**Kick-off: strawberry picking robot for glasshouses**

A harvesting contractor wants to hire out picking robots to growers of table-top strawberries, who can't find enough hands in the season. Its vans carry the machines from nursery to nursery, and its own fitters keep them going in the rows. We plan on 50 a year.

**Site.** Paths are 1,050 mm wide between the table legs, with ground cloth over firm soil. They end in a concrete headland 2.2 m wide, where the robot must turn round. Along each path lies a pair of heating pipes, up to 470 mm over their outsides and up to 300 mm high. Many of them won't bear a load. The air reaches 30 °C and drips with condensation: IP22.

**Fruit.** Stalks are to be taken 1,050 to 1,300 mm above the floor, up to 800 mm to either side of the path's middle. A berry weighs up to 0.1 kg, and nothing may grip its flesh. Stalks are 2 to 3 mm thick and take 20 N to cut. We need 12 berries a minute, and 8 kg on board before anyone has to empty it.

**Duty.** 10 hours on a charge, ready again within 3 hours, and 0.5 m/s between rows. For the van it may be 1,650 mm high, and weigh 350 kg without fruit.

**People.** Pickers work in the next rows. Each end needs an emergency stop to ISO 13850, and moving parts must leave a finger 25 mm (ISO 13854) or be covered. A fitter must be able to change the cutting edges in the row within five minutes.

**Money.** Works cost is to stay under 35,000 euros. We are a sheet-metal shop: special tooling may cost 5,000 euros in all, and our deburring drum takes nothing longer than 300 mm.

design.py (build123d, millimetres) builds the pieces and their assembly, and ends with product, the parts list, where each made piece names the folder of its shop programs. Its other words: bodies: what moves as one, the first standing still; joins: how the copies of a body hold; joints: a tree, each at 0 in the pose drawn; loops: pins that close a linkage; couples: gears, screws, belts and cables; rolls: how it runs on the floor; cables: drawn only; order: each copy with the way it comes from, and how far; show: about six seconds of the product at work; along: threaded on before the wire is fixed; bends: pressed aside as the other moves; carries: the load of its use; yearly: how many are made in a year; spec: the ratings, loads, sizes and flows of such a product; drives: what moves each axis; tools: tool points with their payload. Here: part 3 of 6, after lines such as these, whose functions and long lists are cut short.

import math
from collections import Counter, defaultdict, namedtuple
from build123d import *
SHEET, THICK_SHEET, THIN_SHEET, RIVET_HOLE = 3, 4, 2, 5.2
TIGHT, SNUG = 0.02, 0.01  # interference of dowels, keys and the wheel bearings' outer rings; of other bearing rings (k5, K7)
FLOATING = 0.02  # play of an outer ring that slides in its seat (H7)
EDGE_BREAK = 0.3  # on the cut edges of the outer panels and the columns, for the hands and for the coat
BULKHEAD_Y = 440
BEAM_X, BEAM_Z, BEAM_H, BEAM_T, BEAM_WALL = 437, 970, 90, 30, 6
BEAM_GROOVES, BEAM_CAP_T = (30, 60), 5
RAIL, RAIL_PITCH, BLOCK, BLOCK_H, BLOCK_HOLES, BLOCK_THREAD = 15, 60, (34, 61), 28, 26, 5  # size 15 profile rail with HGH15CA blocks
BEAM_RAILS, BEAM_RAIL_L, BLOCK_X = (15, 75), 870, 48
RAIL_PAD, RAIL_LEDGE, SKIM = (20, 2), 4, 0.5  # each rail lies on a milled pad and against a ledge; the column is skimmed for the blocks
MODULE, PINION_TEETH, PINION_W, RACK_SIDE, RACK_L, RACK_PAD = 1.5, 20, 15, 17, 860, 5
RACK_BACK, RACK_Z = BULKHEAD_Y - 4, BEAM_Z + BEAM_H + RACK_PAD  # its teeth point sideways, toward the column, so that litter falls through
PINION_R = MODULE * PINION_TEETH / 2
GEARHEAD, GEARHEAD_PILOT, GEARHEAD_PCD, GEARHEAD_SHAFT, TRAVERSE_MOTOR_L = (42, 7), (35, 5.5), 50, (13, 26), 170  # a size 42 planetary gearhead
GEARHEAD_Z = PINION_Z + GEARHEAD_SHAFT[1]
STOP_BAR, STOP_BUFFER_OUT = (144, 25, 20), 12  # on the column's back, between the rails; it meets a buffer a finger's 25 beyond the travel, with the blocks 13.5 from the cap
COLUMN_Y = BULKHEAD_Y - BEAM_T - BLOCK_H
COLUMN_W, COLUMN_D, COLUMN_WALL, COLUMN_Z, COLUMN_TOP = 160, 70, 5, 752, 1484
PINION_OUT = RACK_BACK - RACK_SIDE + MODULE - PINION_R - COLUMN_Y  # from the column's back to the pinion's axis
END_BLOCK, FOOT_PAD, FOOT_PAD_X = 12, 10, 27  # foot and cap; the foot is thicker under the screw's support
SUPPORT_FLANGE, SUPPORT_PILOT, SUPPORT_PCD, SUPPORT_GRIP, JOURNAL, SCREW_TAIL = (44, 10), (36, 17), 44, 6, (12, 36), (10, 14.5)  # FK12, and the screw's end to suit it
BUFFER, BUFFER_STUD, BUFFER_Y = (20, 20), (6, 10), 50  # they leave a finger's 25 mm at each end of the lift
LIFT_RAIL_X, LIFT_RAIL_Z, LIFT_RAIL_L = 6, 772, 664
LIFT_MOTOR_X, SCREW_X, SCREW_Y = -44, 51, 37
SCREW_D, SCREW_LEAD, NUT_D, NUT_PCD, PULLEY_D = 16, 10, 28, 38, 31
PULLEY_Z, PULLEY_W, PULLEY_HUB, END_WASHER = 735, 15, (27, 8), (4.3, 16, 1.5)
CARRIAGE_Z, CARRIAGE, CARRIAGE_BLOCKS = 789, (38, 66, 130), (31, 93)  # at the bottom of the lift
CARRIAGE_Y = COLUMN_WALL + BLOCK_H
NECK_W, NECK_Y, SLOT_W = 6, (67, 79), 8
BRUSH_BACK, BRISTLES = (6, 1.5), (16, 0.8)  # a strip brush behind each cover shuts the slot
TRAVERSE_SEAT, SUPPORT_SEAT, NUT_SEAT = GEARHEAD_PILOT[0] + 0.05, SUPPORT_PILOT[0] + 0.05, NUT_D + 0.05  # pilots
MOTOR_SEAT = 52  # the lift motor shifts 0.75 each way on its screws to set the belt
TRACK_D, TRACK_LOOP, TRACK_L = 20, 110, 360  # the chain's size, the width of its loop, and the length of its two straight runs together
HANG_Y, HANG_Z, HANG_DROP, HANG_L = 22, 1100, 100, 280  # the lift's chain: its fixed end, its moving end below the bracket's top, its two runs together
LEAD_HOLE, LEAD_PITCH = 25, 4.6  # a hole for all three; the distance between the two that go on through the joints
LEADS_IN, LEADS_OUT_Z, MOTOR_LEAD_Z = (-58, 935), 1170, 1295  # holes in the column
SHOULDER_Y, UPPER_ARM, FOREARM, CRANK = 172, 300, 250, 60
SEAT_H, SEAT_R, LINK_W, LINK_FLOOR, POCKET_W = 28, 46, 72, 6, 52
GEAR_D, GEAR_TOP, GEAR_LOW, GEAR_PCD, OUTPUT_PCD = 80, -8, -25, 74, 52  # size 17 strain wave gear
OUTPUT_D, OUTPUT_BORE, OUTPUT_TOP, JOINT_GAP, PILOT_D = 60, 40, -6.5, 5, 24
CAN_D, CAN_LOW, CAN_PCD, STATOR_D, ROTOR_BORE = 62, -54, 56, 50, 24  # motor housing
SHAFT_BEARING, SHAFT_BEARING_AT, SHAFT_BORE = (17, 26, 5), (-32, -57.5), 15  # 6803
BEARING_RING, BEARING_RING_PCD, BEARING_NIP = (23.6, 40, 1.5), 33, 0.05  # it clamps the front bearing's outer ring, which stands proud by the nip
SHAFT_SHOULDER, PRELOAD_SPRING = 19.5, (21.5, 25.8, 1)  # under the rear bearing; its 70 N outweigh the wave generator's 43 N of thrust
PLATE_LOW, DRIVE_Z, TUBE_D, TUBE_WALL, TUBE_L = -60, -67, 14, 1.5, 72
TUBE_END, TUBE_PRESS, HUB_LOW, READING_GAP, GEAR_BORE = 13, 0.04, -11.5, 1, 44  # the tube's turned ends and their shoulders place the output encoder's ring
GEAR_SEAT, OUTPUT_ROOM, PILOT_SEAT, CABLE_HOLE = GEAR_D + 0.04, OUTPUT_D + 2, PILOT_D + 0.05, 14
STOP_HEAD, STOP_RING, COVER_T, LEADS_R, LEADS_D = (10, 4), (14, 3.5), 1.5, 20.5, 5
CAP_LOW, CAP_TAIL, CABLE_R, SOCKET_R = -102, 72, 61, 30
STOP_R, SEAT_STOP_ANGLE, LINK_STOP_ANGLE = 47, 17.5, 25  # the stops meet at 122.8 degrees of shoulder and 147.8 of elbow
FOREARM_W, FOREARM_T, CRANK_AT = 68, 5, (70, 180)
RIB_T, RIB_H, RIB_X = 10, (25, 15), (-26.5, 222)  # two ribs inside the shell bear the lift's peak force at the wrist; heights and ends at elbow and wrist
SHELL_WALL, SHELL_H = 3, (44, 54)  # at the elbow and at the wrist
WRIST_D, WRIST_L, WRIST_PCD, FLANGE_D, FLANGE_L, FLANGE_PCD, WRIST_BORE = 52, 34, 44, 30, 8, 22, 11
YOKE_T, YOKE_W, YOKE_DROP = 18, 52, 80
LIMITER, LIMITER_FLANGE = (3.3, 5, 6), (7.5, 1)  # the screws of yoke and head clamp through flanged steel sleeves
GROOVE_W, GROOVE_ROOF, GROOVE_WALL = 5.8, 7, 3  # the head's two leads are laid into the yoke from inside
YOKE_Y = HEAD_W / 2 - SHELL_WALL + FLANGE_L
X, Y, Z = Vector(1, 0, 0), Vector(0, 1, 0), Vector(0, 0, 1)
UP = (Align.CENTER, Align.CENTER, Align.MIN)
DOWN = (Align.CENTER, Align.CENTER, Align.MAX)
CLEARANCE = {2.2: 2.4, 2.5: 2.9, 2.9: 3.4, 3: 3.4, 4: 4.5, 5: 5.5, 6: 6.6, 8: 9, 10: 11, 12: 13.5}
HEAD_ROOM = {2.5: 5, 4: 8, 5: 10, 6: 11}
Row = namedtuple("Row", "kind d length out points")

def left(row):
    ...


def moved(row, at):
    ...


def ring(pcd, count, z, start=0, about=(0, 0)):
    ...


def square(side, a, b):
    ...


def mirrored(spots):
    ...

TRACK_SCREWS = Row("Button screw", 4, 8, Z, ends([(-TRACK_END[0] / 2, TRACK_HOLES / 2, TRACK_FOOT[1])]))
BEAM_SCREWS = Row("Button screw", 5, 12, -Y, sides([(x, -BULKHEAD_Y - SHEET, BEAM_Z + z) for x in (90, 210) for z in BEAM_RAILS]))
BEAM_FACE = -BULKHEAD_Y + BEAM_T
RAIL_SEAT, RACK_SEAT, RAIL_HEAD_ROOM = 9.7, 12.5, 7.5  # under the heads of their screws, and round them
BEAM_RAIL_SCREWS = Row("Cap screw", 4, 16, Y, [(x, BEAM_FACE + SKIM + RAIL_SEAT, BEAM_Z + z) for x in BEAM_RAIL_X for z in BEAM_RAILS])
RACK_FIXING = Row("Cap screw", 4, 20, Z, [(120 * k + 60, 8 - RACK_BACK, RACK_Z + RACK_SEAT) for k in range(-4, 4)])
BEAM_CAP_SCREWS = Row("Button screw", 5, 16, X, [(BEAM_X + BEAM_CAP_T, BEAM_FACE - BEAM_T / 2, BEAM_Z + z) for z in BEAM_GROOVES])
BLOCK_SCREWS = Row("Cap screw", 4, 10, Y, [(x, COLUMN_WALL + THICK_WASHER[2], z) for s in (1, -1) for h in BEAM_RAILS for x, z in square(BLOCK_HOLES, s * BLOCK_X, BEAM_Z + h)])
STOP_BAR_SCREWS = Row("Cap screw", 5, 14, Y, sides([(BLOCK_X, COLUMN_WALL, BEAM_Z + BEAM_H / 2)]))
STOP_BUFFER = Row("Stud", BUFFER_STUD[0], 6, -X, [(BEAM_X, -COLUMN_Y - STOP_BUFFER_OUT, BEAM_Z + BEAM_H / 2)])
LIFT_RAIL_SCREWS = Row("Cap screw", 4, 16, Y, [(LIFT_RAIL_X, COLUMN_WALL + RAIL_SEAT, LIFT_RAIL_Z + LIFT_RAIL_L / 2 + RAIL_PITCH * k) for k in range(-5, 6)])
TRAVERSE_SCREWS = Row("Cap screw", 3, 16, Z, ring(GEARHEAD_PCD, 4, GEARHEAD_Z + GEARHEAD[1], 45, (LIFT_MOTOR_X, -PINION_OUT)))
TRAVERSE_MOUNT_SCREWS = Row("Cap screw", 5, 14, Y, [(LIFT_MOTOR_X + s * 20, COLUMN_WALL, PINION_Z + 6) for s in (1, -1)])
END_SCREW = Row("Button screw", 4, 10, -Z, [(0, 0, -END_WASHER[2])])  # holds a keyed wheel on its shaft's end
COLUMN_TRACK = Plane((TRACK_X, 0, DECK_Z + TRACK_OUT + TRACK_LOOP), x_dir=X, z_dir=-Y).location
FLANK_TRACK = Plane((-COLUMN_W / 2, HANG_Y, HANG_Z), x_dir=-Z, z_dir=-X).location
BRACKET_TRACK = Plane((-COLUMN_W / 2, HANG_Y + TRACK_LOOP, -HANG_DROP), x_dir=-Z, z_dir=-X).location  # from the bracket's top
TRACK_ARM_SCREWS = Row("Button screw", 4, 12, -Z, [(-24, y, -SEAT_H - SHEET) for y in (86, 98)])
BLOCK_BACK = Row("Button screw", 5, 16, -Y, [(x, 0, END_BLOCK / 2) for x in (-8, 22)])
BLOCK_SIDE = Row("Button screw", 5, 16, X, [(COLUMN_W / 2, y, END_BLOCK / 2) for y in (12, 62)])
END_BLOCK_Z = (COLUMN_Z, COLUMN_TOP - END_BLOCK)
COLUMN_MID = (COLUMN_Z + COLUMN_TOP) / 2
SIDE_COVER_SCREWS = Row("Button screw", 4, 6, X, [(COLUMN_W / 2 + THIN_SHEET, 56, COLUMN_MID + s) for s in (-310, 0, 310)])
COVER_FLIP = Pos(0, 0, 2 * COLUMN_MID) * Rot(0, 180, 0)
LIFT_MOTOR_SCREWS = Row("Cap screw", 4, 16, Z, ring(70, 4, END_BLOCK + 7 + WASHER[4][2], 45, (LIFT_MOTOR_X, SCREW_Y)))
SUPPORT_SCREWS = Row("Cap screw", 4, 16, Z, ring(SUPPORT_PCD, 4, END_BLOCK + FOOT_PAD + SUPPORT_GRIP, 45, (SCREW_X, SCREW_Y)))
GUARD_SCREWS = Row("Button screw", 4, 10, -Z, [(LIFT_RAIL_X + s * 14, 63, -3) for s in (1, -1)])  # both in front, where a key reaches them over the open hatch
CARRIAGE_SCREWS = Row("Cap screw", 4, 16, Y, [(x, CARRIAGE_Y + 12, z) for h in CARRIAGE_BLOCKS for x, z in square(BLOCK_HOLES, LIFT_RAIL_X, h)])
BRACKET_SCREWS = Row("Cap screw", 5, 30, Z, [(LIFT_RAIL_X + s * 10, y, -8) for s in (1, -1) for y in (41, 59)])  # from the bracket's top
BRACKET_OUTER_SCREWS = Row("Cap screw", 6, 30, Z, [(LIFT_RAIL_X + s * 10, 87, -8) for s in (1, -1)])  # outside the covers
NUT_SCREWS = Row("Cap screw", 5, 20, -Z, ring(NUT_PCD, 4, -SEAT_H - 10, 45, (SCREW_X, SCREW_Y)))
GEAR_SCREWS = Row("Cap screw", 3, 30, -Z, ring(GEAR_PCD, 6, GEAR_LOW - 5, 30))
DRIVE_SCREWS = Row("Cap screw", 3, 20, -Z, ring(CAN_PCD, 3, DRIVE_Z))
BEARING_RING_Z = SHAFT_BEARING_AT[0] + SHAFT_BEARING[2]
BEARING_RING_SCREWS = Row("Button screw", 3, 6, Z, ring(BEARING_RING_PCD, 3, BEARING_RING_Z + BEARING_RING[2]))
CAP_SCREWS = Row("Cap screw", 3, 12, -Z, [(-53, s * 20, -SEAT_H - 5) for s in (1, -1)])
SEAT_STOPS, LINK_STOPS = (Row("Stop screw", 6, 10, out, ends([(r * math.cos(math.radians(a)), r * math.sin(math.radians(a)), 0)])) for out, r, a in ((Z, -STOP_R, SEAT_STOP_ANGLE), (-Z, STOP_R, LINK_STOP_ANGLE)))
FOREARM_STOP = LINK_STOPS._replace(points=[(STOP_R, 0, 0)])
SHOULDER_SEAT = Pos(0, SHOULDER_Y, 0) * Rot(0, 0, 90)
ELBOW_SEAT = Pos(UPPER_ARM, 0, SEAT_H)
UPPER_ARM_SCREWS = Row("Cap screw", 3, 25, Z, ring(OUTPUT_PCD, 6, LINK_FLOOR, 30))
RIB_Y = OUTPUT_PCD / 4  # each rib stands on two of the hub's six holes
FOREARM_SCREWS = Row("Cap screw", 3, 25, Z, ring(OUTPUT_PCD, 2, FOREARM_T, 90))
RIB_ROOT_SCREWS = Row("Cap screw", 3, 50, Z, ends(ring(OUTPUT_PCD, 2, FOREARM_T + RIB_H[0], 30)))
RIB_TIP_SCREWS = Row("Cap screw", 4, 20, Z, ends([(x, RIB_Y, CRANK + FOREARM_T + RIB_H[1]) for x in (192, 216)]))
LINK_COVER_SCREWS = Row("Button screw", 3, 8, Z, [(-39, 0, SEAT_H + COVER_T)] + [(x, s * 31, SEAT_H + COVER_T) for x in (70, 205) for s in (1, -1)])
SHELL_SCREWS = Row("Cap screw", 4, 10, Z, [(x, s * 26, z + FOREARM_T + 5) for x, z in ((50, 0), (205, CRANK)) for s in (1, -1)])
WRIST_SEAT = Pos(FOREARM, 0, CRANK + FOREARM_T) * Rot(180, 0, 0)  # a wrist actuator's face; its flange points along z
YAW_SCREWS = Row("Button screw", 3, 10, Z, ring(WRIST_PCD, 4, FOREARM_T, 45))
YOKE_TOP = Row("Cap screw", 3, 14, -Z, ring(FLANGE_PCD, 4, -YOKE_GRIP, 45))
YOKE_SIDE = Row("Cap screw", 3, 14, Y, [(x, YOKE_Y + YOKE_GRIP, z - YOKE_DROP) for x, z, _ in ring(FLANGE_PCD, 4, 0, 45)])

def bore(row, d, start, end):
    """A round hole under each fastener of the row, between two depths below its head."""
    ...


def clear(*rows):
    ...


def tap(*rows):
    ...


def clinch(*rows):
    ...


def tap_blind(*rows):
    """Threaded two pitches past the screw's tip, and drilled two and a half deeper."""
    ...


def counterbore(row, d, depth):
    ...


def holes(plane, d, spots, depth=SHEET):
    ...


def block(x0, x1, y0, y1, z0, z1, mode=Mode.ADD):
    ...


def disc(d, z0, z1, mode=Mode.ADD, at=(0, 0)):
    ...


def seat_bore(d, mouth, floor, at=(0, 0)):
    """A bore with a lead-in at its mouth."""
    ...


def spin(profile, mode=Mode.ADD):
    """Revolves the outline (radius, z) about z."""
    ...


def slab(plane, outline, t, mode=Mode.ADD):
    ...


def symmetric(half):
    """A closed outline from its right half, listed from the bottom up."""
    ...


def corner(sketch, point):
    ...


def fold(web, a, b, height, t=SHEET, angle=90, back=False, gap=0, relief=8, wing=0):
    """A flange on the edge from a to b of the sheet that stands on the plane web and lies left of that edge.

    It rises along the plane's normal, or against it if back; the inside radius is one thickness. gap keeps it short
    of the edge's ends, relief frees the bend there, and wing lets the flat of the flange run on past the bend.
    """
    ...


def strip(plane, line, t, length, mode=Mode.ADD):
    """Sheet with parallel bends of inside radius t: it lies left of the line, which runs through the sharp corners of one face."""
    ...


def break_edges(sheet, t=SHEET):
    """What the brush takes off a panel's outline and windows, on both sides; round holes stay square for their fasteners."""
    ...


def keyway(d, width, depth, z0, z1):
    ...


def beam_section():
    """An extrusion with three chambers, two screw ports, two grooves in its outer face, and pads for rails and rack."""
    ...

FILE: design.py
def make_beam():
    with BuildPart() as beam:
        extrude(beam_section(), 2 * BEAM_X)
        for z in BEAM_RAILS:
            block(-BEAM_X, BEAM_X, BEAM_FACE + SKIM, BEAM_FACE + RAIL_PAD[1], BEAM_Z + z - RAIL / 2, BEAM_Z + z + RAIL, Mode.SUBTRACT)
        tap(BEAM_RAIL_SCREWS, BEAM_SCREWS, RACK_FIXING, BEAM_CAP_SCREWS, left(BEAM_CAP_SCREWS))
    return beam.part


def make_beam_cap():  # closes the beam and carries the buffer that stops the column
    with BuildPart() as cap:
        with BuildSketch(Plane.YZ.offset(BEAM_X)), Locations((-BULKHEAD_Y + 28, BEAM_Z + BEAM_H / 2)):
            RectangleRounded(56, BEAM_H, 2)
        extrude(amount=BEAM_CAP_T)
        clear(BEAM_CAP_SCREWS)
        tap(STOP_BUFFER)
    return cap.part


def make_stop_bar():
    length, out, height = STOP_BAR
    with BuildPart() as bar:
        with Locations((0, SKIM - out / 2, BEAM_Z + BEAM_H / 2)):
            Box(length, out, height)
        tap_blind(STOP_BAR_SCREWS)
    return bar.part


def make_rail(length, spots):
    """Size 15 profile rail along x, standing on z = 0."""
    r = RAIL / 2
    with BuildPart() as rail:
        slab(Plane.YZ.offset(-length / 2), symmetric([(r, 0), (r, 5), (r - 2, 7), (r - 2, 9), (r, 11), (r, RAIL - 1), (r - 1, RAIL)]), length)
        counterbore(Row("Cap screw", 4, 16, Z, [(x, 0, RAIL_SEAT) for x in spots]), RAIL_HEAD_ROOM, RAIL)
    return rail.part


def make_rail_block():
    r = RAIL / 2 + 0.05
    with BuildPart() as slider:
        block(-BLOCK[1] / 2, BLOCK[1] / 2, -BLOCK[0] / 2, BLOCK[0] / 2, 4.3, BLOCK_H)
        slab(Plane.YZ.offset(-BLOCK[1] / 2), symmetric([(r, 0), (r, 5), (r - 2, 7.02), (r - 2, 8.98), (r, 11), (r, RAIL + 0.05)]), BLOCK[1], Mode.SUBTRACT)
        with Locations(*[(x, y, BLOCK_H) for x, y in square(BLOCK_HOLES, 0, 0)]):
            Cylinder(2, BLOCK_THREAD, align=DOWN, mode=Mode.SUBTRACT)
    return slider.part


def make_rack():  # screwed through its flank, behind the teeth; the wide holes let it be set to the pinion
    with BuildPart() as rack:
        block(-RACK_L / 2, RACK_L / 2, -RACK_BACK, RACK_SIDE - RACK_BACK, RACK_Z, RACK_Z + RACK_SIDE)
        bore(RACK_FIXING, 5, 0, RACK_SIDE)
        bore(RACK_FIXING, 8, -RACK_SIDE, 0)
    return rack.part


PINION_L = GEARHEAD_SHAFT[1] - GEARHEAD_PILOT[1] - 1


def make_pinion():  # the teeth of rack and pinion are left out, and it is drawn to the circle that clears the rack's tips
    with BuildPart() as pinion:
        disc(2 * (PINION_R - MODULE) - 0.2, 0, PINION_W)
        disc(24, PINION_W, PINION_L)
        disc(GEARHEAD_SHAFT[0], 0, PINION_L, Mode.SUBTRACT)
        keyway(GEARHEAD_SHAFT[0], 5, 2.3, 0, PINION_L)
    return pinion.part


TRAVERSE_MOUNT, TRAVERSE_MOUNT_Z = (54, 46), BEAM_Z + BEAM_H + 3
REBATE_Y, REBATE_Z = RACK_SIDE + 2 + COLUMN_Y - RACK_BACK, RACK_Z + RACK_SIDE + 2  # the rack runs through it


def traverse_mount_outline():
    with BuildSketch() as outline, Locations((LIFT_MOTOR_X, (SKIM - TRAVERSE_MOUNT[1]) / 2)):
        RectangleRounded(TRAVERSE_MOUNT[0], TRAVERSE_MOUNT[1] + SKIM, 2)
    return outline.sketch


def make_traverse_mount():  # holds the gearhead close over the rack, and shuts the pinion in
    with BuildPart() as mount:
        extrude(Pos(0, 0, TRAVERSE_MOUNT_Z) * traverse_mount_outline(), GEARHEAD_Z - TRAVERSE_MOUNT_Z)
        seat_bore(TRAVERSE_SEAT, GEARHEAD_Z, TRAVERSE_MOUNT_Z, (LIFT_MOTOR_X, -PINION_OUT))
        block(-COLUMN_W, 0, -TRAVERSE_MOUNT[1], REBATE_Y, TRAVERSE_MOUNT_Z, REBATE_Z, Mode.SUBTRACT)
        tap_blind(TRAVERSE_SCREWS, TRAVERSE_MOUNT_SCREWS)
    return mount.part


def make_traverse_motor():
    """Gearhead, motor, brake and drive; z = 0 on its flange."""
    side, flange = GEARHEAD
    with BuildPart() as motor:
        with BuildSketch():
            RectangleRounded(side, side, 2)
        extrude(amount=flange)
        disc(GEARHEAD_PILOT[0], -GEARHEAD_PILOT[1], 0)
        disc(side - 1, flange, 56)
        with BuildSketch(Plane.XY.offset(56)) as case:
            Rectangle(side, side)
            chamfer(case.vertices(), 12)
        extrude(amount=TRAVERSE_MOTOR_L - 56)
        disc(17.2, -GEARHEAD_PILOT[1], 25, Mode.SUBTRACT)
        holes(Plane.XY, CLEARANCE[3], ring(GEARHEAD_PCD, 4, 0, 45), flange)
    return motor.part


def make_traverse_shaft():
    """z = 0 at the pinion's lower face."""
    d, length = GEARHEAD_SHAFT
    with BuildPart() as shaft:
        disc(d, 0.5, PINION_L)
        disc(17, PINION_L, length + 24.8)
        block(d / 2 - 3, d / 2 + 2, -2.5, 2.5, 2, 18)  # key
        disc(END_SCREW.d, 0.5, 10.5, Mode.SUBTRACT)
    return shaft.part


SKIM_Z = (BEAM_Z - 4, GEARHEAD_Z + 2)
COLUMN_PORTS = [Plane((LEADS_IN[0], 0, LEADS_IN[1]), z_dir=Y), Plane((LIFT_MOTOR_X, 0, MOTOR_LEAD_Z), z_dir=Y), Plane((-COLUMN_W / 2, HANG_Y, LEADS_OUT_Z), z_dir=X)]
COLUMN_TRACK_SCREWS = [moved(TRACK_SCREWS, at) for at in (COLUMN_TRACK, FLANK_TRACK)]


def make_column(brushed=True):
    x, inner = COLUMN_W / 2, COLUMN_W / 2 - COLUMN_WALL
    with BuildPart() as column:
        slab(Plane.XY.offset(COLUMN_Z), symmetric([(x, 0), (x, COLUMN_D), (inner, COLUMN_D), (inner, COLUMN_WALL)]), COLUMN_TOP - COLUMN_Z)
        block(-x, x, 0, SKIM, *SKIM_Z, Mode.SUBTRACT)
        for port in COLUMN_PORTS:
            holes(port, LEAD_HOLE, [(0, 0)], COLUMN_WALL)
        clear(BLOCK_SCREWS, STOP_BAR_SCREWS, TRAVERSE_MOUNT_SCREWS, *[moved(row, Pos(0, 0, z)) for row in (BLOCK_BACK, BLOCK_SIDE) for z in END_BLOCK_Z])
        tap(LIFT_RAIL_SCREWS, *COLUMN_TRACK_SCREWS, SIDE_COVER_SCREWS._replace(length=8), moved(SIDE_COVER_SCREWS._replace(length=8), COVER_FLIP))
        if brushed:
            flanks_and_ends = [column.faces().sort_by(axis)[k] for axis in (Axis.X, Axis.Z) for k in (0, -1)]
            chamfer([edge for face in flanks_and_ends for edge in face.outer_wire().edges()], EDGE_BREAK)
    return column.part


SLOT_L, SLOT_Y = COLUMN_TOP - COLUMN_Z - 2 * END_BLOCK - 2, COLUMN_D + THIN_SHEET  # the covers' length and inner face
SLOT_FOOT = Plane.XY.offset(COLUMN_MID - SLOT_L / 2)


def make_column_cover(brushed=True):  # one on each side of the carriage's slot
    out, front = COLUMN_W / 2 + THIN_SHEET, SLOT_Y + THIN_SHEET
    with BuildPart() as cover:
        strip(SLOT_FOOT, [(out, 46), (out, front), (SLOT_W / 2, front)], THIN_SHEET, SLOT_L)
        clear(SIDE_COVER_SCREWS)
        if brushed:
            break_edges(cover, THIN_SHEET)
    return cover.part


def make_slot_brush(lift):  # the bristles are drawn as a band, left out where the carriage's web bends them aside
    (back, t), (reach, band), web = BRUSH_BACK, BRISTLES, CARRIAGE_Z + lift
    with BuildPart() as brush:
        with BuildSketch(SLOT_FOOT), Locations((reach, 0)):
            Rectangle(back, t, align=(Align.MIN, Align.CENTER))
            Rectangle(reach, band, align=(Align.MAX, Align.CENTER))
        extrude(amount=SLOT_L)
        block(0, SLOT_W / 2, -t, t, web - 0.5, web + BRACKET_TOP.position.Z + 0.5, Mode.SUBTRACT)
    return brush.part


def end_block_outline():
    """It lies against the column's back and one flank, with play to the other."""
    play = 0.4
    with BuildSketch() as outline, Locations((play / 2, (COLUMN_WALL + COLUMN_D) / 2)):
        RectangleRounded(COLUMN_W - 2 * COLUMN_WALL - play, COLUMN_D - COLUMN_WALL, 1)
    return outline.sketch


def make_column_foot():
    with BuildPart() as foot:
        extrude(end_block_outline(), END_BLOCK + FOOT_PAD)
        block(-COLUMN_W, FOOT_PAD_X, 0, COLUMN_D, END_BLOCK, END_BLOCK + FOOT_PAD, Mode.SUBTRACT)
        seat_bore(MOTOR_SEAT, END_BLOCK, 0, (LIFT_MOTOR_X, SCREW_Y))  # clears the pilot of a 60 mm servo flange
        seat_bore(SUPPORT_SEAT, END_BLOCK + FOOT_PAD, 0, (SCREW_X, SCREW_Y))  # pilot of an FK12 support
        holes(Plane.XY, BUFFER_STUD[0], [(LIFT_RAIL_X, BUFFER_Y)], END_BLOCK)
        tap(LIFT_MOTOR_SCREWS._replace(length=20), GUARD_SCREWS._replace(length=END_BLOCK))
        tap_blind(BLOCK_BACK, BLOCK_SIDE, SUPPORT_SCREWS)
    return foot.part


TOP_BEARING = (10, 26, 8)  # 6000
TOP_SEAT = (TOP_BEARING[1] + FLOATING, TOP_BEARING[2] + 1)


def make_column_cap():
    with BuildPart() as cap:
        extrude(end_block_outline(), END_BLOCK)
        seat_bore(TOP_SEAT[0], 0, TOP_SEAT[1], (SCREW_X, SCREW_Y))
        holes(Plane.XY, BUFFER_STUD[0], [(LIFT_RAIL_X, BUFFER_Y)], END_BLOCK)
        tap_blind(BLOCK_BACK, BLOCK_SIDE)
    return cap.part


GUARD_DEPTH = 23

def make_belt_guard():
    with BuildPart() as guard:
        with BuildSketch(), Locations((0, SCREW_Y)):
            RectangleRounded(148, 62, 8)
        extrude(amount=-3)
        with BuildSketch(), Locations(((LIFT_MOTOR_X + SCREW_X) / 2, SCREW_Y)):
            SlotCenterToCenter(SCREW_X - LIFT_MOTOR_X, 42)
        extrude(amount=-GUARD_DEPTH - 2)
        with BuildSketch(), Locations(((LIFT_MOTOR_X + SCREW_X) / 2, SCREW_Y)):
            SlotCenterToCenter(SCREW_X - LIFT_MOTOR_X, 38)
        extrude(amount=-GUARD_DEPTH, mode=Mode.SUBTRACT)
        disc(5, -GUARD_DEPTH - 2, -GUARD_DEPTH, Mode.SUBTRACT, (0, SCREW_Y))  # drain
        with BuildSketch(Plane.XZ.offset(-COLUMN_D)), Locations((LIFT_RAIL_X, -13)), GridLocations(8, 0, 5, 1):
            SlotOverall(14, 4, 90)  # the belt is seen through these
        extrude(amount=COLUMN_D - SCREW_Y, mode=Mode.SUBTRACT)
        clear(GUARD_SCREWS)
    return guard.part


def make_lift_motor():
    with BuildPart() as motor:
        with BuildSketch():
            RectangleRounded(60, 60, 3)
        extrude(amount=7)
        with BuildSketch(Plane.XY.offset(7)) as case:
            Rectangle(60, 60)
            chamfer(case.vertices(), 17.5)
        extrude(amount=108)
        disc(50, -3, 0)
        disc(52, 115, 132)
        disc(14.2, -3, 20, Mode.SUBTRACT)
        holes(Plane.XY, 5.5, ring(70, 4, 0, 45), 7)
    return motor.part


def make_lift_motor_shaft():
    with BuildPart() as shaft:
        disc(14, PULLEY_Z - COLUMN_Z - END_BLOCK, 19.8)
        block(4, 9, -2.5, 2.5, PULLEY_Z - COLUMN_Z - END_BLOCK + 1, -6)  # key
    return shaft.part


PULLEY_SET_SCREW = Row("Set screw", 4, 4, X, [(9 + 4, 0, PULLEY_W + PULLEY_HUB[1] / 2)])  # in the hub, clear of the belt, on the key
SCREW_KEY = (3, 3, 10)


def pulley(bore_d, key_w, key_depth, hub=0):
    r, lip = PULLEY_D / 2, PULLEY_D / 2 + 2
    spin([(0, 0), (lip, 0), (lip, 1), (r, 2), (r, PULLEY_W - 2), (lip, PULLEY_W - 1), (lip, PULLEY_W), (0, PULLEY_W)])
    disc(PULLEY_HUB[0], 0, PULLEY_W + hub)
    disc(bore_d, 0, PULLEY_W + hub, Mode.SUBTRACT)
    keyway(bore_d, key_w, key_depth, 0, PULLEY_W + hub)


def make_motor_pulley():
    with BuildPart() as wheel:
        pulley(14, 5, 2.3, PULLEY_HUB[1])
        bore(PULLEY_SET_SCREW, 4, -1, 5)
    return wheel.part


def make_screw_pulley():
    with BuildPart() as wheel:
        pulley(SCREW_TAIL[0], SCREW_KEY[0], 1.4)
    return wheel.part


def make_belt():
    with BuildPart() as belt:
        with BuildSketch():
            SlotCenterToCenter(SCREW_X - LIFT_MOTOR_X, PULLEY_D + 3.6)
            SlotCenterToCenter(SCREW_X - LIFT_MOTOR_X, PULLEY_D + 0.1, mode=Mode.SUBTRACT)
        extrude(amount=9)
    return belt.part


LIFT_MOTOR_Z, SUPPORT_Z = COLUMN_Z + END_BLOCK, COLUMN_Z + END_BLOCK + FOOT_PAD
SCREW_START, SCREW_END = PULLEY_Z + PULLEY_W + JOURNAL[1], END_BLOCK_Z[1]


def make_screw_support():
    """z = 0 under its flange."""
    (side, flange), (pilot, length) = SUPPORT_FLANGE, SUPPORT_PILOT
    with BuildPart() as support:
        with BuildSketch():
            RectangleRounded(side, side, 5)
        extrude(amount=flange)
        disc(pilot, -length, 0)
        disc(20.2, -length, flange, Mode.SUBTRACT)
        disc(28.2, -10, 6, Mode.SUBTRACT)
        counterbore(SUPPORT_SCREWS._replace(points=ring(SUPPORT_PCD, 4, SUPPORT_GRIP, 45)), 8, flange)
    return support.part


def make_support_sleeve():
    """The inner rings of the support's two angular-contact bearings, with their collars and lock nut."""
    r, top = JOURNAL[0] / 2, SCREW_START - SUPPORT_Z
    with BuildPart() as sleeve:
        spin([(r, -23), (9.5, -23), (9.5, -15), (10, -15), (10, -9.95), (14, -9.95), (14, 5.95), (10, 5.95), (10, top), (r, top)])
    return sleeve.part


def make_ball_screw():
    shoulder, r = PULLEY_Z + PULLEY_W, SCREW_TAIL[0] / 2
    end, key = shoulder - SCREW_TAIL[1], PULLEY_Z + PULLEY_W / 2
    with BuildPart() as screw:
        disc(SCREW_TAIL[0], end, shoulder)
        disc(JOURNAL[0], shoulder, SCREW_START)
        disc(SCREW_D, SCREW_START, SCREW_END)
        disc(TOP_BEARING[0] + SNUG, SCREW_END, SCREW_END + TOP_BEARING[2])
        block(r - 1.8, r + 1.2, -SCREW_KEY[0] / 2, SCREW_KEY[0] / 2, key - SCREW_KEY[2] / 2, key + SCREW_KEY[2] / 2)  # key
        disc(END_SCREW.d, end, end + 10, Mode.SUBTRACT)
    return screw.part


def make_buffer(stud):
    """It stands on z = 0, with its stud below."""
    with BuildPart() as buffer:
        disc(BUFFER[0], 0, BUFFER[1])
        fillet(buffer.edges().sort_by(Axis.Z)[-1], 2)
        disc(BUFFER_STUD[0], -stud, 0)
    return buffer.part


def make_ball_nut():
    with BuildPart() as nut:
        disc(48, -10, 0)
        for s in (1, -1):
            block(s * 20, s * 25, -25, 25, -10, 0, Mode.SUBTRACT)
        disc(NUT_D, 0, 32)
        disc(SCREW_D + 0.2, -10, 32, Mode.SUBTRACT)
        clear(NUT_SCREWS._replace(points=ring(NUT_PCD, 4, -10, 45)))
    return nut.part


BRACKET_TOP = Pos(0, 0, CARRIAGE[2] + SEAT_H)  # above the carriage's underside


def make_carriage():
    with BuildPart() as carriage:
        block(LIFT_RAIL_X - CARRIAGE[0] / 2, LIFT_RAIL_X + CARRIAGE[0] / 2, CARRIAGE_Y, CARRIAGE_Y + CARRIAGE[1], 0, CARRIAGE[2])
        counterbore(CARRIAGE_SCREWS, RAIL_HEAD_ROOM, CARRIAGE[1])
        for s in (1, -1):  # the covers run in these grooves
            block(s * NECK_W / 2, s * CARRIAGE[0], *NECK_Y, 0, CARRIAGE[2], Mode.SUBTRACT)
        tap_blind(moved(BRACKET_SCREWS, BRACKET_TOP), moved(BRACKET_OUTER_SCREWS, BRACKET_TOP))
    return carriage.part


# ---------------------------------------------------------------- shoulder and elbow; one module serves all four

def joint_seat(at):
    """The pocket that takes a joint module from below."""
    with Locations(at):
        seat_bore(GEAR_SEAT, -SEAT_H, GEAR_TOP)
        disc(OUTPUT_ROOM, GEAR_TOP, 0, Mode.SUBTRACT)
    tap(moved(GEAR_SCREWS, at))
    tap_blind(moved(CAP_SCREWS, at), moved(SEAT_STOPS, at))


BRACKET_HALF, BRACKET_BACK = LINK_W / 2 - 4, 14  # its edges on the lift motor's side, outside the covers and inside


def bracket_outline(necked=True):
    half, back, (inside, outside) = BRACKET_HALF, BRACKET_BACK, NECK_Y
    flank = SHOULDER_Y - math.sqrt(SEAT_R ** 2 - half ** 2)
    with BuildSketch() as outline:
        Polygon((-back, 34), (28, 34), (28, 14), (72, 14), (72, inside), (half, inside), (half, SHOULDER_Y), (-half, SHOULDER_Y), (-half, outside), (-back, outside), align=None)
        with Locations((0, SHOULDER_Y)):
            Circle(SEAT_R)
        for point in ((28, 34), (half, inside), (-back, outside), (half, flank), (-half, flank)):
            fillet(corner(outline, point), 6.5)
        for point in ((-back, 34), (28, 14), (72, 14), (72, inside), (-half, outside)):
            fillet(corner(outline, point), 2)
        if necked:
            with Locations(*mirrored([((NECK_W + COLUMN_W) / 2, (inside + outside) / 2)])):
                SlotOverall(COLUMN_W, outside - inside, mode=Mode.SUBTRACT)
    return outline.sketch


def make_shoulder_bracket():
    with BuildPart() as bracket:
        extrude(bracket_outline(), SEAT_H, dir=-Z)
        joint_seat(SHOULDER_SEAT)
        seat_bore(NUT_SEAT, -SEAT_H, 0, (SCREW_X, SCREW_Y))
        for row in (BRACKET_SCREWS, BRACKET_OUTER_SCREWS):
            counterbore(row, HEAD_ROOM[row.d], SEAT_H)
        tap_blind(NUT_SCREWS, TRACK_ARM_SCREWS)
    return bracket.part


def make_chain_arm():  # reaches out from under the bracket to the moving end of the lift's energy chain
    under, flank, y = Plane.XY.offset(-SEAT_H - SHEET), -COLUMN_W / 2, HANG_Y + TRACK_LOOP
    inner, rear, front = TRACK_ARM_SCREWS.points[0][0] + 8, NECK_Y[1], TRACK_ARM_SCREWS.points[1][1] + 6
    with BuildPart() as arm:
        slab(under, [(inner, rear), (inner, front), (-38, front), (-56, y - 12), (-56, y + 25), (flank, y + 25), (flank, y - 25), (flank + 30, rear)], SHEET)
        fold(under, (flank, y + 25), (flank, y - 25), HANG_DROP - SEAT_H, back=True, relief=10)
        clear(TRACK_ARM_SCREWS)
        clinch(moved(TRACK_SCREWS, BRACKET_TRACK))
    return arm.part


def link_outline():
    flank = math.sqrt(SEAT_R ** 2 - (LINK_W / 2) ** 2)
    with BuildSketch() as outline:
        Rectangle(UPPER_ARM, LINK_W, align=(Align.MIN, Align.CENTER))
        with Locations((0, 0), (UPPER_ARM, 0)):
            Circle(SEAT_R)
        fillet([corner(outline, (x, s * LINK_W / 2)) for x in (flank, UPPER_ARM - flank) for s in (1, -1)], 40)
    return outline.sketch


POCKET_R, POCKET_END = 33, UPPER_ARM - STOP_R - 6


def link_pocket():
    flank = math.sqrt(POCKET_R ** 2 - (POCKET_W / 2) ** 2)
    with BuildSketch() as pocket:
        Circle(POCKET_R)
        with Locations((POCKET_END / 2, 0)):
            SlotOverall(POCKET_END, POCKET_W)
        Rectangle(POCKET_END / 2, POCKET_W, align=(Align.MIN, Align.CENTER))
        fillet([corner(pocket, (flank, s * POCKET_W / 2)) for s in (1, -1)], 10)
    return pocket.sketch


def make_upper_link():
    with BuildPart() as link:
        extrude(link_outline(), SEAT_H)
        extrude(Pos(0, 0, LINK_FLOOR) * link_pocket(), SEAT_H, mode=Mode.SUBTRACT)
        seat_bore(PILOT_SEAT, 0, LINK_FLOOR)
        tap(LINK_STOPS)
        disc(CABLE_HOLE, 0, LINK_FLOOR, Mode.SUBTRACT, (UPPER_ARM - CABLE_R, 0))
        joint_seat(ELBOW_SEAT)
        clear(UPPER_ARM_SCREWS)
        tap_blind(LINK_COVER_SCREWS)
    return link.part


def make_link_cover(brushed=True):
    with BuildPart() as cover:
        extrude(Pos(0, 0, SEAT_H) * link_outline(), COVER_T)
        block(POCKET_END + 2, 2 * UPPER_ARM, -SEAT_R, SEAT_R, SEAT_H, SEAT_H + 2, Mode.SUBTRACT)
        clear(LINK_COVER_SCREWS)
        if brushed:
            break_edges(cover, COVER_T)
    return cover.part


FRONT_SEAT = (SHAFT_BEARING_AT[0], BEARING_RING_Z - BEARING_NIP)
HOUSING_WEB = FRONT_SEAT[0] - 1.5  # the underside of the front bearing's shoulder
STATOR_Z = (-52, -36)
ROTOR_Z = (-50, -38)
WAVE_Z = (-22, -16)


def motor_housing_profile():
    """A spigot centres it in the gear's case; the front bearing goes in from that side, on to a shoulder."""
    flange, can, seat, bore_r = GEAR_D / 2 - 0.25, CAN_D / 2, (SHAFT_BEARING[1] - SNUG) / 2, STATOR_D / 2 + 0.02
    spigot, top, recess, shoulder = GEAR_BORE / 2 - 0.01, GEAR_LOW + 2, BEARING_RING[1] / 2 + 0.5, BEARING_RING[0] / 2
    return [(recess, top), (spigot - 0.3, top), (spigot, top - 0.3), (spigot, GEAR_LOW), (flange - 0.5, GEAR_LOW), (flange, GEAR_LOW - 0.5), (flange, GEAR_LOW - 5), (can, GEAR_LOW - 5), (can, CAN_LOW), (bore_r + 0.4, CAN_LOW),
            (bore_r, CAN_LOW + 0.4), (bore_r, STATOR_Z[1]), (22, STATOR_Z[1]), (22, HOUSING_WEB), (shoulder, HOUSING_WEB), (shoulder, FRONT_SEAT[0]), (seat, FRONT_SEAT[0]), (seat, FRONT_SEAT[1] - 0.4), (seat + 0.4, FRONT_SEAT[1]),
            (recess, FRONT_SEAT[1])]


def make_motor_housing():
    with BuildPart() as housing:
        spin(motor_housing_profile())
        clear(GEAR_SCREWS)
        tap(BEARING_RING_SCREWS)
        tap_blind(DRIVE_SCREWS)
    return housing.part


def make_bearing_ring():
    with BuildPart() as clamp:
        with BuildSketch(Plane.XY.offset(BEARING_RING_Z)):
            Circle(BEARING_RING[1] / 2)
            Circle(BEARING_RING[0] / 2, mode=Mode.SUBTRACT)
        extrude(amount=BEARING_RING[2])
        clear(BEARING_RING_SCREWS)
    return clamp.part


PLATE_TOP, SPRING_SEAT = SHAFT_BEARING_AT[1] + SHAFT_BEARING[2], SHAFT_BEARING_AT[1] - PRELOAD_SPRING[2]


def bearing_plate_profile():
    can, seat, spigot, opening = CAN_D / 2, (SHAFT_BEARING[1] + FLOATING) / 2, STATOR_D / 2, PRELOAD_SPRING[0] / 2 - 0.25
    return [(opening, PLATE_LOW), (can, PLATE_LOW), (can, CAN_LOW), (spigot, CAN_LOW), (spigot, PLATE_TOP - 0.4), (spigot - 0.4, PLATE_TOP), (seat + 0.4, PLATE_TOP), (seat, PLATE_TOP - 0.4), (seat, SPRING_SEAT), (opening, SPRING_SEAT)]


def make_bearing_plate():
    with BuildPart() as plate:
        spin(bearing_plate_profile())
        clear(DRIVE_SCREWS)
        disc(LEADS_D, PLATE_LOW, PLATE_TOP, Mode.SUBTRACT, (-LEADS_R, 0))  # the winding's leads
    return plate.part


ENCODER_Z = (-63.5, -60.5)
WAVE_BORE = RING_BORE = SHAFT_BEARING[0]


def motor_shaft_profile(stock=0):
    r, seat, shoulder = SHAFT_BORE / 2, (SHAFT_BEARING[0] + SNUG) / 2 + stock, SHAFT_SHOULDER / 2
    wave, rotor, ring_seat = WAVE_BORE / 2 - 0.02, ROTOR_BORE / 2 - 0.02, RING_BORE / 2 - 0.02
    return [(r, WAVE_Z[1]), (wave - 0.3, WAVE_Z[1]), (wave, WAVE_Z[1] - 0.3), (wave, BEARING_RING_Z + 0.5), (seat, BEARING_RING_Z), (seat, FRONT_SEAT[0]), (shoulder, FRONT_SEAT[0]),
            (shoulder, ROTOR_Z[1] + 2), (13, ROTOR_Z[1] + 2), (13, ROTOR_Z[1]), (rotor, ROTOR_Z[1]), (rotor, ROTOR_Z[0] + 0.4), (rotor - 0.4, ROTOR_Z[0]), (shoulder, ROTOR_Z[0]), (shoulder, PLATE_TOP), (seat, PLATE_TOP),
            (seat, SHAFT_BEARING_AT[1] + 0.5), (ring_seat, SHAFT_BEARING_AT[1]), (ring_seat, ENCODER_Z[0]), (r, ENCODER_Z[0])]


def make_motor_shaft():
    with BuildPart() as shaft:
        spin(motor_shaft_profile())
    return shaft.part


def shaft_spacer_profile():
    r, outer = SHAFT_BEARING[0] / 2 + 0.05, SHAFT_SHOULDER / 2
    return [(r, BEARING_RING_Z), (outer, BEARING_RING_Z), (outer, WAVE_Z[0]), (r, WAVE_Z[0])]


def make_shaft_spacer():  # under the wave generator, it shuts the front bearing's inner ring in against the shaft's shoulder
    with BuildPart() as spacer:
        spin(shaft_spacer_profile())
    return spacer.part


def make_motor_encoder_ring():
    """Its hub lies against the rear bearing's inner ring."""
    with BuildPart() as encoder:
        disc(28, *ENCODER_Z)
        disc(SHAFT_SHOULDER, ENCODER_Z[1], SHAFT_BEARING_AT[1])
        disc(RING_BORE, ENCODER_Z[0], SHAFT_BEARING_AT[1], Mode.SUBTRACT)
    return encoder.part


OUTPUT_RING_TOP = DRIVE_Z - READING_GAP


def output_hub_profile():
    """Its pilot runs right through the link, and guides the cable out by a bell mouth."""
    r, low, top, spigot = OUTPUT_D / 2, HUB_LOW, JOINT_GAP + LINK_FLOOR, OUTPUT_BORE / 2 - 0.02
    return [(TUBE_END / 2, low), (spigot - 0.4, low), (spigot, low + 0.4), (spigot, OUTPUT_TOP), (r, OUTPUT_TOP), (r, JOINT_GAP), (PILOT_D / 2, JOINT_GAP), (PILOT_D / 2, top - 0.4), (PILOT_D / 2 - 0.4, top), (10, top), (TUBE_END / 2, 0)]


def make_output_hub():
    with BuildPart() as hub:
        spin(output_hub_profile())
        clear(moved(UPPER_ARM_SCREWS, Pos(0, 0, JOINT_GAP)))
    return hub.part


def cable_tube_profile():
    r, inner, seat = TUBE_D / 2, TUBE_D / 2 - TUBE_WALL, (TUBE_END + TUBE_PRESS) / 2
    return [(inner, 0), (seat - 0.3, 0), (seat, -0.3), (seat, HUB_LOW), (r, HUB_LOW), (r, OUTPUT_RING_TOP), (seat, OUTPUT_RING_TOP), (seat, 0.3 - TUBE_L), (seat - 0.3, -TUBE_L), (inner, -TUBE_L)]


def make_cable_tube():
    with BuildPart() as tube:
        spin(cable_tube_profile())
    return tube.part


def make_v_ring():
    """It sits on the cable tube, and its lip runs on the wave generator, so that the gear's grease stays out of the hollow shaft."""
    r, lip = TUBE_D / 2 - 0.2, WAVE_Z[1] - 0.2  # it is stretched on
    with BuildPart() as seal:
        spin([(r, HUB_LOW), (r + 2, HUB_LOW), (r + 3, HUB_LOW - 2), (r + 1.4, HUB_LOW - 2.4), (r + 3.4, lip), (r + 2.6, lip), (r, HUB_LOW - 3)])
    return seal.part


def cap_section(grow, z):
    """Round the motor, with a tail for the cable."""
    r, tail = SEAT_R + grow, 28 + grow
    centre = 28 - CAP_TAIL
    lean = math.asin((r - tail) / -centre)
    on = lambda x, radius, s: (x - radius * math.sin(lean), s * radius * math.cos(lean))
    with BuildSketch(Plane.XY.offset(z)) as section:
        Circle(r)
        with Locations((centre, 0)):
            Circle(tail)
        Polygon(on(0, r, 1), on(centre, tail, 1), on(centre, tail, -1), on(0, r, -1), align=None)
    return section.sketch


def make_joint_cap():
    with BuildPart() as cap:
        extrude(cap_section(0, -SEAT_H), CAP_LOW + SEAT_H)
        fillet(cap.faces().sort_by(Axis.Z)[0].edges(), 14)
        with BuildPart(mode=Mode.SUBTRACT) as room:
            extrude(cap_section(-2, -SEAT_H), CAP_LOW + SEAT_H + 2)
            fillet(room.faces().sort_by(Axis.Z)[0].edges(), 12)
            with Locations(*[(x, y, -SEAT_H) for x, y, _ in CAP_SCREWS.points]):
                Cylinder(5.5, -CAP_LOW, align=DOWN, mode=Mode.SUBTRACT)
        counterbore(CAP_SCREWS, 7, -CAP_LOW)
        disc(CABLE_HOLE, CAP_LOW, CAP_LOW + 3, Mode.SUBTRACT, (-SOCKET_R, 0))  # the shoulder's leads come in; a drain at the elbow
    return cap.part


def make_gear_case():
    with BuildPart() as case:
        spin([(OUTPUT_D / 2 + 0.1, GEAR_TOP), (GEAR_D / 2, GEAR_TOP), (GEAR_D / 2, GEAR_LOW), (GEAR_BORE / 2, GEAR_LOW), (GEAR_BORE / 2, WAVE_Z[0] - 0.1), (OUTPUT_D / 2 + 0.1, WAVE_Z[0] - 0.1)])
        clear(GEAR_SCREWS)
    return case.part


def make_gear_output():
    with BuildPart() as output:
        disc(OUTPUT_D, WAVE_Z[0], OUTPUT_TOP)
        disc(OUTPUT_BORE, WAVE_Z[0], OUTPUT_TOP, Mode.SUBTRACT)
        with Locations(*ring(OUTPUT_PCD, 6, OUTPUT_TOP, 30)):
            Cylinder(1.5, 11, align=DOWN, mode=Mode.SUBTRACT)
    return output.part


def make_wave_generator():
    with BuildPart() as wave:
        disc(OUTPUT_BORE - 0.6, *WAVE_Z)
        disc(WAVE_BORE, *WAVE_Z, Mode.SUBTRACT)
    return wave.part


def make_stator():
    with BuildPart() as stator:
        disc(STATOR_D, *STATOR_Z)
        disc(36.6, *STATOR_Z, Mode.SUBTRACT)
    return stator.part


def make_servo_drive():
    """A ring board on three feet, with a reading head for an encoder on each face."""
    with BuildPart() as drive:
        disc(CAN_D, DRIVE_Z, DRIVE_Z + 1.6)
        with Locations(*DRIVE_SCREWS.points):
            Cylinder(2.9, PLATE_LOW - DRIVE_Z, align=UP)
        with PolarLocations(SOCKET_R, 3, 60):
            block(-8, 6, -7, 7, DRIVE_Z - 5, DRIVE_Z)  # sockets
        disc(TUBE_D + 2, DRIVE_Z, DRIVE_Z + 1.6, Mode.SUBTRACT)
        clear(DRIVE_SCREWS)
    return drive.part


# ---------------------------------------------------------------- forearm and wrist

FOREARM_R = FOREARM_W / 2
FOREARM_LINE = [(-FOREARM_R - 1, 0), (CRANK_AT[0], 0), (CRANK_AT[1], CRANK), (FOREARM + FOREARM_R + 1, CRANK)]
FOREARM_SIDE = Plane.XZ.offset(-FOREARM_R - 1)


def forearm_plan(grow=0):
    with BuildSketch(Plane.XY.offset(-10)) as plan, Locations((FOREARM / 2, 0)):
        SlotCenterToCenter(FOREARM, FOREARM_W + 2 * grow)
    return plan.sketch


def make_forearm_plate():
    with BuildPart() as plate:
        strip(FOREARM_SIDE, FOREARM_LINE, FOREARM_T, FOREARM_W + 2)
        extrude(forearm_plan(), 200, mode=Mode.INTERSECT)
        disc(PILOT_D + 0.2, 0, FOREARM_T, Mode.SUBTRACT)
        disc(FLANGE_D + 2, CRANK, CRANK + FOREARM_T, Mode.SUBTRACT, (FOREARM, 0))
        clear(FOREARM_SCREWS, RIB_ROOT_SCREWS, moved(YAW_SCREWS, WRIST_SEAT))
        tap(SHELL_SCREWS, RIB_TIP_SCREWS, FOREARM_STOP)
    return plate.part


def forearm_rib_blank():
    """It lies on both flats of the plate, and clears its slope and the hub's pilot."""
    (root, tip), (start, end) = RIB_X, CRANK_AT
    low, high = FOREARM_T, CRANK + FOREARM_T
    knee, brow = (start - 8, low + RIB_H[0]), (end - 10, high + RIB_H[1])
    with BuildPart() as rib:
        with BuildSketch(Plane.XZ.offset(-RIB_Y - RIB_T / 2)) as side:
            Polygon((root, low), (start - 4, low), (end - 4, high), (tip, high), (tip, brow[1]), brow, knee, (root, knee[1]), align=None)
            fillet([corner(side, knee), corner(side, brow)], 30)
            with Locations((0, low - 3)):
                SlotOverall(PILOT_D + 4, 10, mode=Mode.SUBTRACT)
        extrude(amount=RIB_T)
    return rib.part


def make_forearm_rib():
    with BuildPart() as rib:
        add(forearm_rib_blank())
        clear(RIB_ROOT_SCREWS, RIB_TIP_SCREWS)
    return rib.part


def forearm_body(grow):
    """The forearm's skin from the middle of its plate upward."""
    low, high = FOREARM_T + SHELL_H[0] + grow, CRANK + FOREARM_T + SHELL_H[1] + grow
    drop = FOREARM_T / 2 + grow
    with BuildPart() as body:
        with BuildSketch(FOREARM_SIDE) as side:
            Polygon(*[(x, z + drop) for x, z in FOREARM_LINE], (FOREARM_LINE[-1][0], high), (CRANK_AT[1] + 5, high), (CRANK_AT[0] - 25, low), (FOREARM_LINE[0][0], low), align=None)
            fillet(corner(side, (CRANK_AT[1] + 5, high)), 60)
            fillet(corner(side, (CRANK_AT[0] - 25, low)), 30)
        extrude(amount=FOREARM_W + 2, dir=FOREARM_SIDE.z_dir)
        extrude(forearm_plan(grow), 200, mode=Mode.INTERSECT)
        roof = [f for f in body.faces() if f.normal_at().Z > 0.5]
        fillet([e for f in roof for e in f.edges() if e.geom_type == GeomType.CIRCLE or abs(e.center().Y) > 1 or e.length < 1], 8 + grow)
    return body.part


def make_forearm_shell():
    with BuildPart() as shell:
        add(forearm_body(0))
        with BuildPart(mode=Mode.SUBTRACT):
            add(forearm_body(-SHELL_WALL))
            with BuildSketch(), Locations(*[(x, y + math.copysign(4, y)) for x, y, _ in SHELL_SCREWS.points]):
                SlotOverall(21, 13, 90)  # pillars for the screws
            extrude(amount=200, both=True, mode=Mode.SUBTRACT)
        strip(FOREARM_SIDE, FOREARM_LINE, FOREARM_T, FOREARM_W + 2, Mode.SUBTRACT)
        block(RIB_X[0] - 0.4, 0, -RIB_Y - RIB_T / 2 - 0.4, RIB_Y + RIB_T / 2 + 0.4, 0, FOREARM_T + RIB_H[0] + 1, Mode.SUBTRACT)  # the ribs' corners
        counterbore(SHELL_SCREWS, 8, 100)
    return shell.part


def make_wrist_case():
    with BuildPart() as case:
        spin([(FLANGE_D / 2 + 0.1, 0), (WRIST_D / 2, 0), (WRIST_D / 2, 2 - WRIST_L), (WRIST_D / 2 - 2, -WRIST_L), (WRIST_BORE / 2, -WRIST_L), (WRIST_BORE / 2, -8.1), (FLANGE_D / 2 + 0.1, -8.1)])
        with Locations(*ring(WRIST_PCD, 4, 0, 45)):
            Cylinder(1.5, 7, align=DOWN, mode=Mode.SUBTRACT)
    return case.part


def make_wrist_flange():
    with BuildPart() as flange:
        disc(FLANGE_D, -8, FLANGE_L)
        disc(WRIST_BORE, -8, FLANGE_L, Mode.SUBTRACT)
        with Locations(*ring(FLANGE_PCD, 4, FLANGE_L, 45)):
            Cylinder(1.5, 8, align=DOWN, mode=Mode.SUBTRACT)
    return flange.part


def limiter_seats(row, length):
    bore(row, LIMITER[1] - 0.08, LIMITER_FLANGE[1], LIMITER_FLANGE[1] + length)  # the sleeve's knurl bites


def make_yoke():
    outer = YOKE_Y + YOKE_T
    with BuildPart() as yoke:
        with BuildSketch(Plane.YZ) as side:
            Polygon((0, 0), (0, -YOKE_T), (YOKE_Y, -YOKE_T), (YOKE_Y, -YOKE_DROP), (outer, -YOKE_DROP), (outer, 0), align=None)
            fillet(corner(side, (outer, 0)), 16)
            fillet(corner(side, (YOKE_Y, -YOKE_T)), 3)
        extrude(amount=YOKE_W / 2, both=True)
        disc(FOREARM_W, -YOKE_T, 0)
        with Locations(Plane((0, YOKE_Y, -YOKE_DROP), z_dir=Y)):
            disc(YOKE_W, 0, YOKE_T)
        with Locations(Plane.XY, Plane((0, YOKE_Y, -YOKE_DROP), z_dir=-Y)):  # a pilot round each flange
            disc(FLANGE_D + 6, 0, 1.5)
            seat_bore(FLANGE_D + 0.4, 1.5, 0)
        r, wall = WRIST_BORE / 2, outer - GROOVE_WALL
        with BuildSketch(Plane.YZ) as groove:
            Polygon((0, 6), (0, -YOKE_DROP - r), (wall, -YOKE_DROP - r), (wall, -GROOVE_ROOF), (r, -GROOVE_ROOF), (r, 6), align=None)
            for point, radius in (((wall, -YOKE_DROP - r), 8), ((wall, -GROOVE_ROOF), 12), ((r, -GROOVE_ROOF), 12)):
                fillet(corner(groove, point), radius)
        extrude(amount=GROOVE_W / 2, both=True, mode=Mode.SUBTRACT)
        disc(WRIST_BORE, -YOKE_T, 0, Mode.SUBTRACT)
        for row in (YOKE_TOP, YOKE_SIDE):
            limiter_seats(row, LIMITER[2])
            bore(row, LIMITER_FLANGE[0] + 0.5, -YOKE_T, LIMITER_FLANGE[1])
    return yoke.part


# ---------------------------------------------------------------- picking head

ALONG_TOOL = Plane.YZ.location  # a frame with z along the tool
PILOT_TAPPING = 2.4
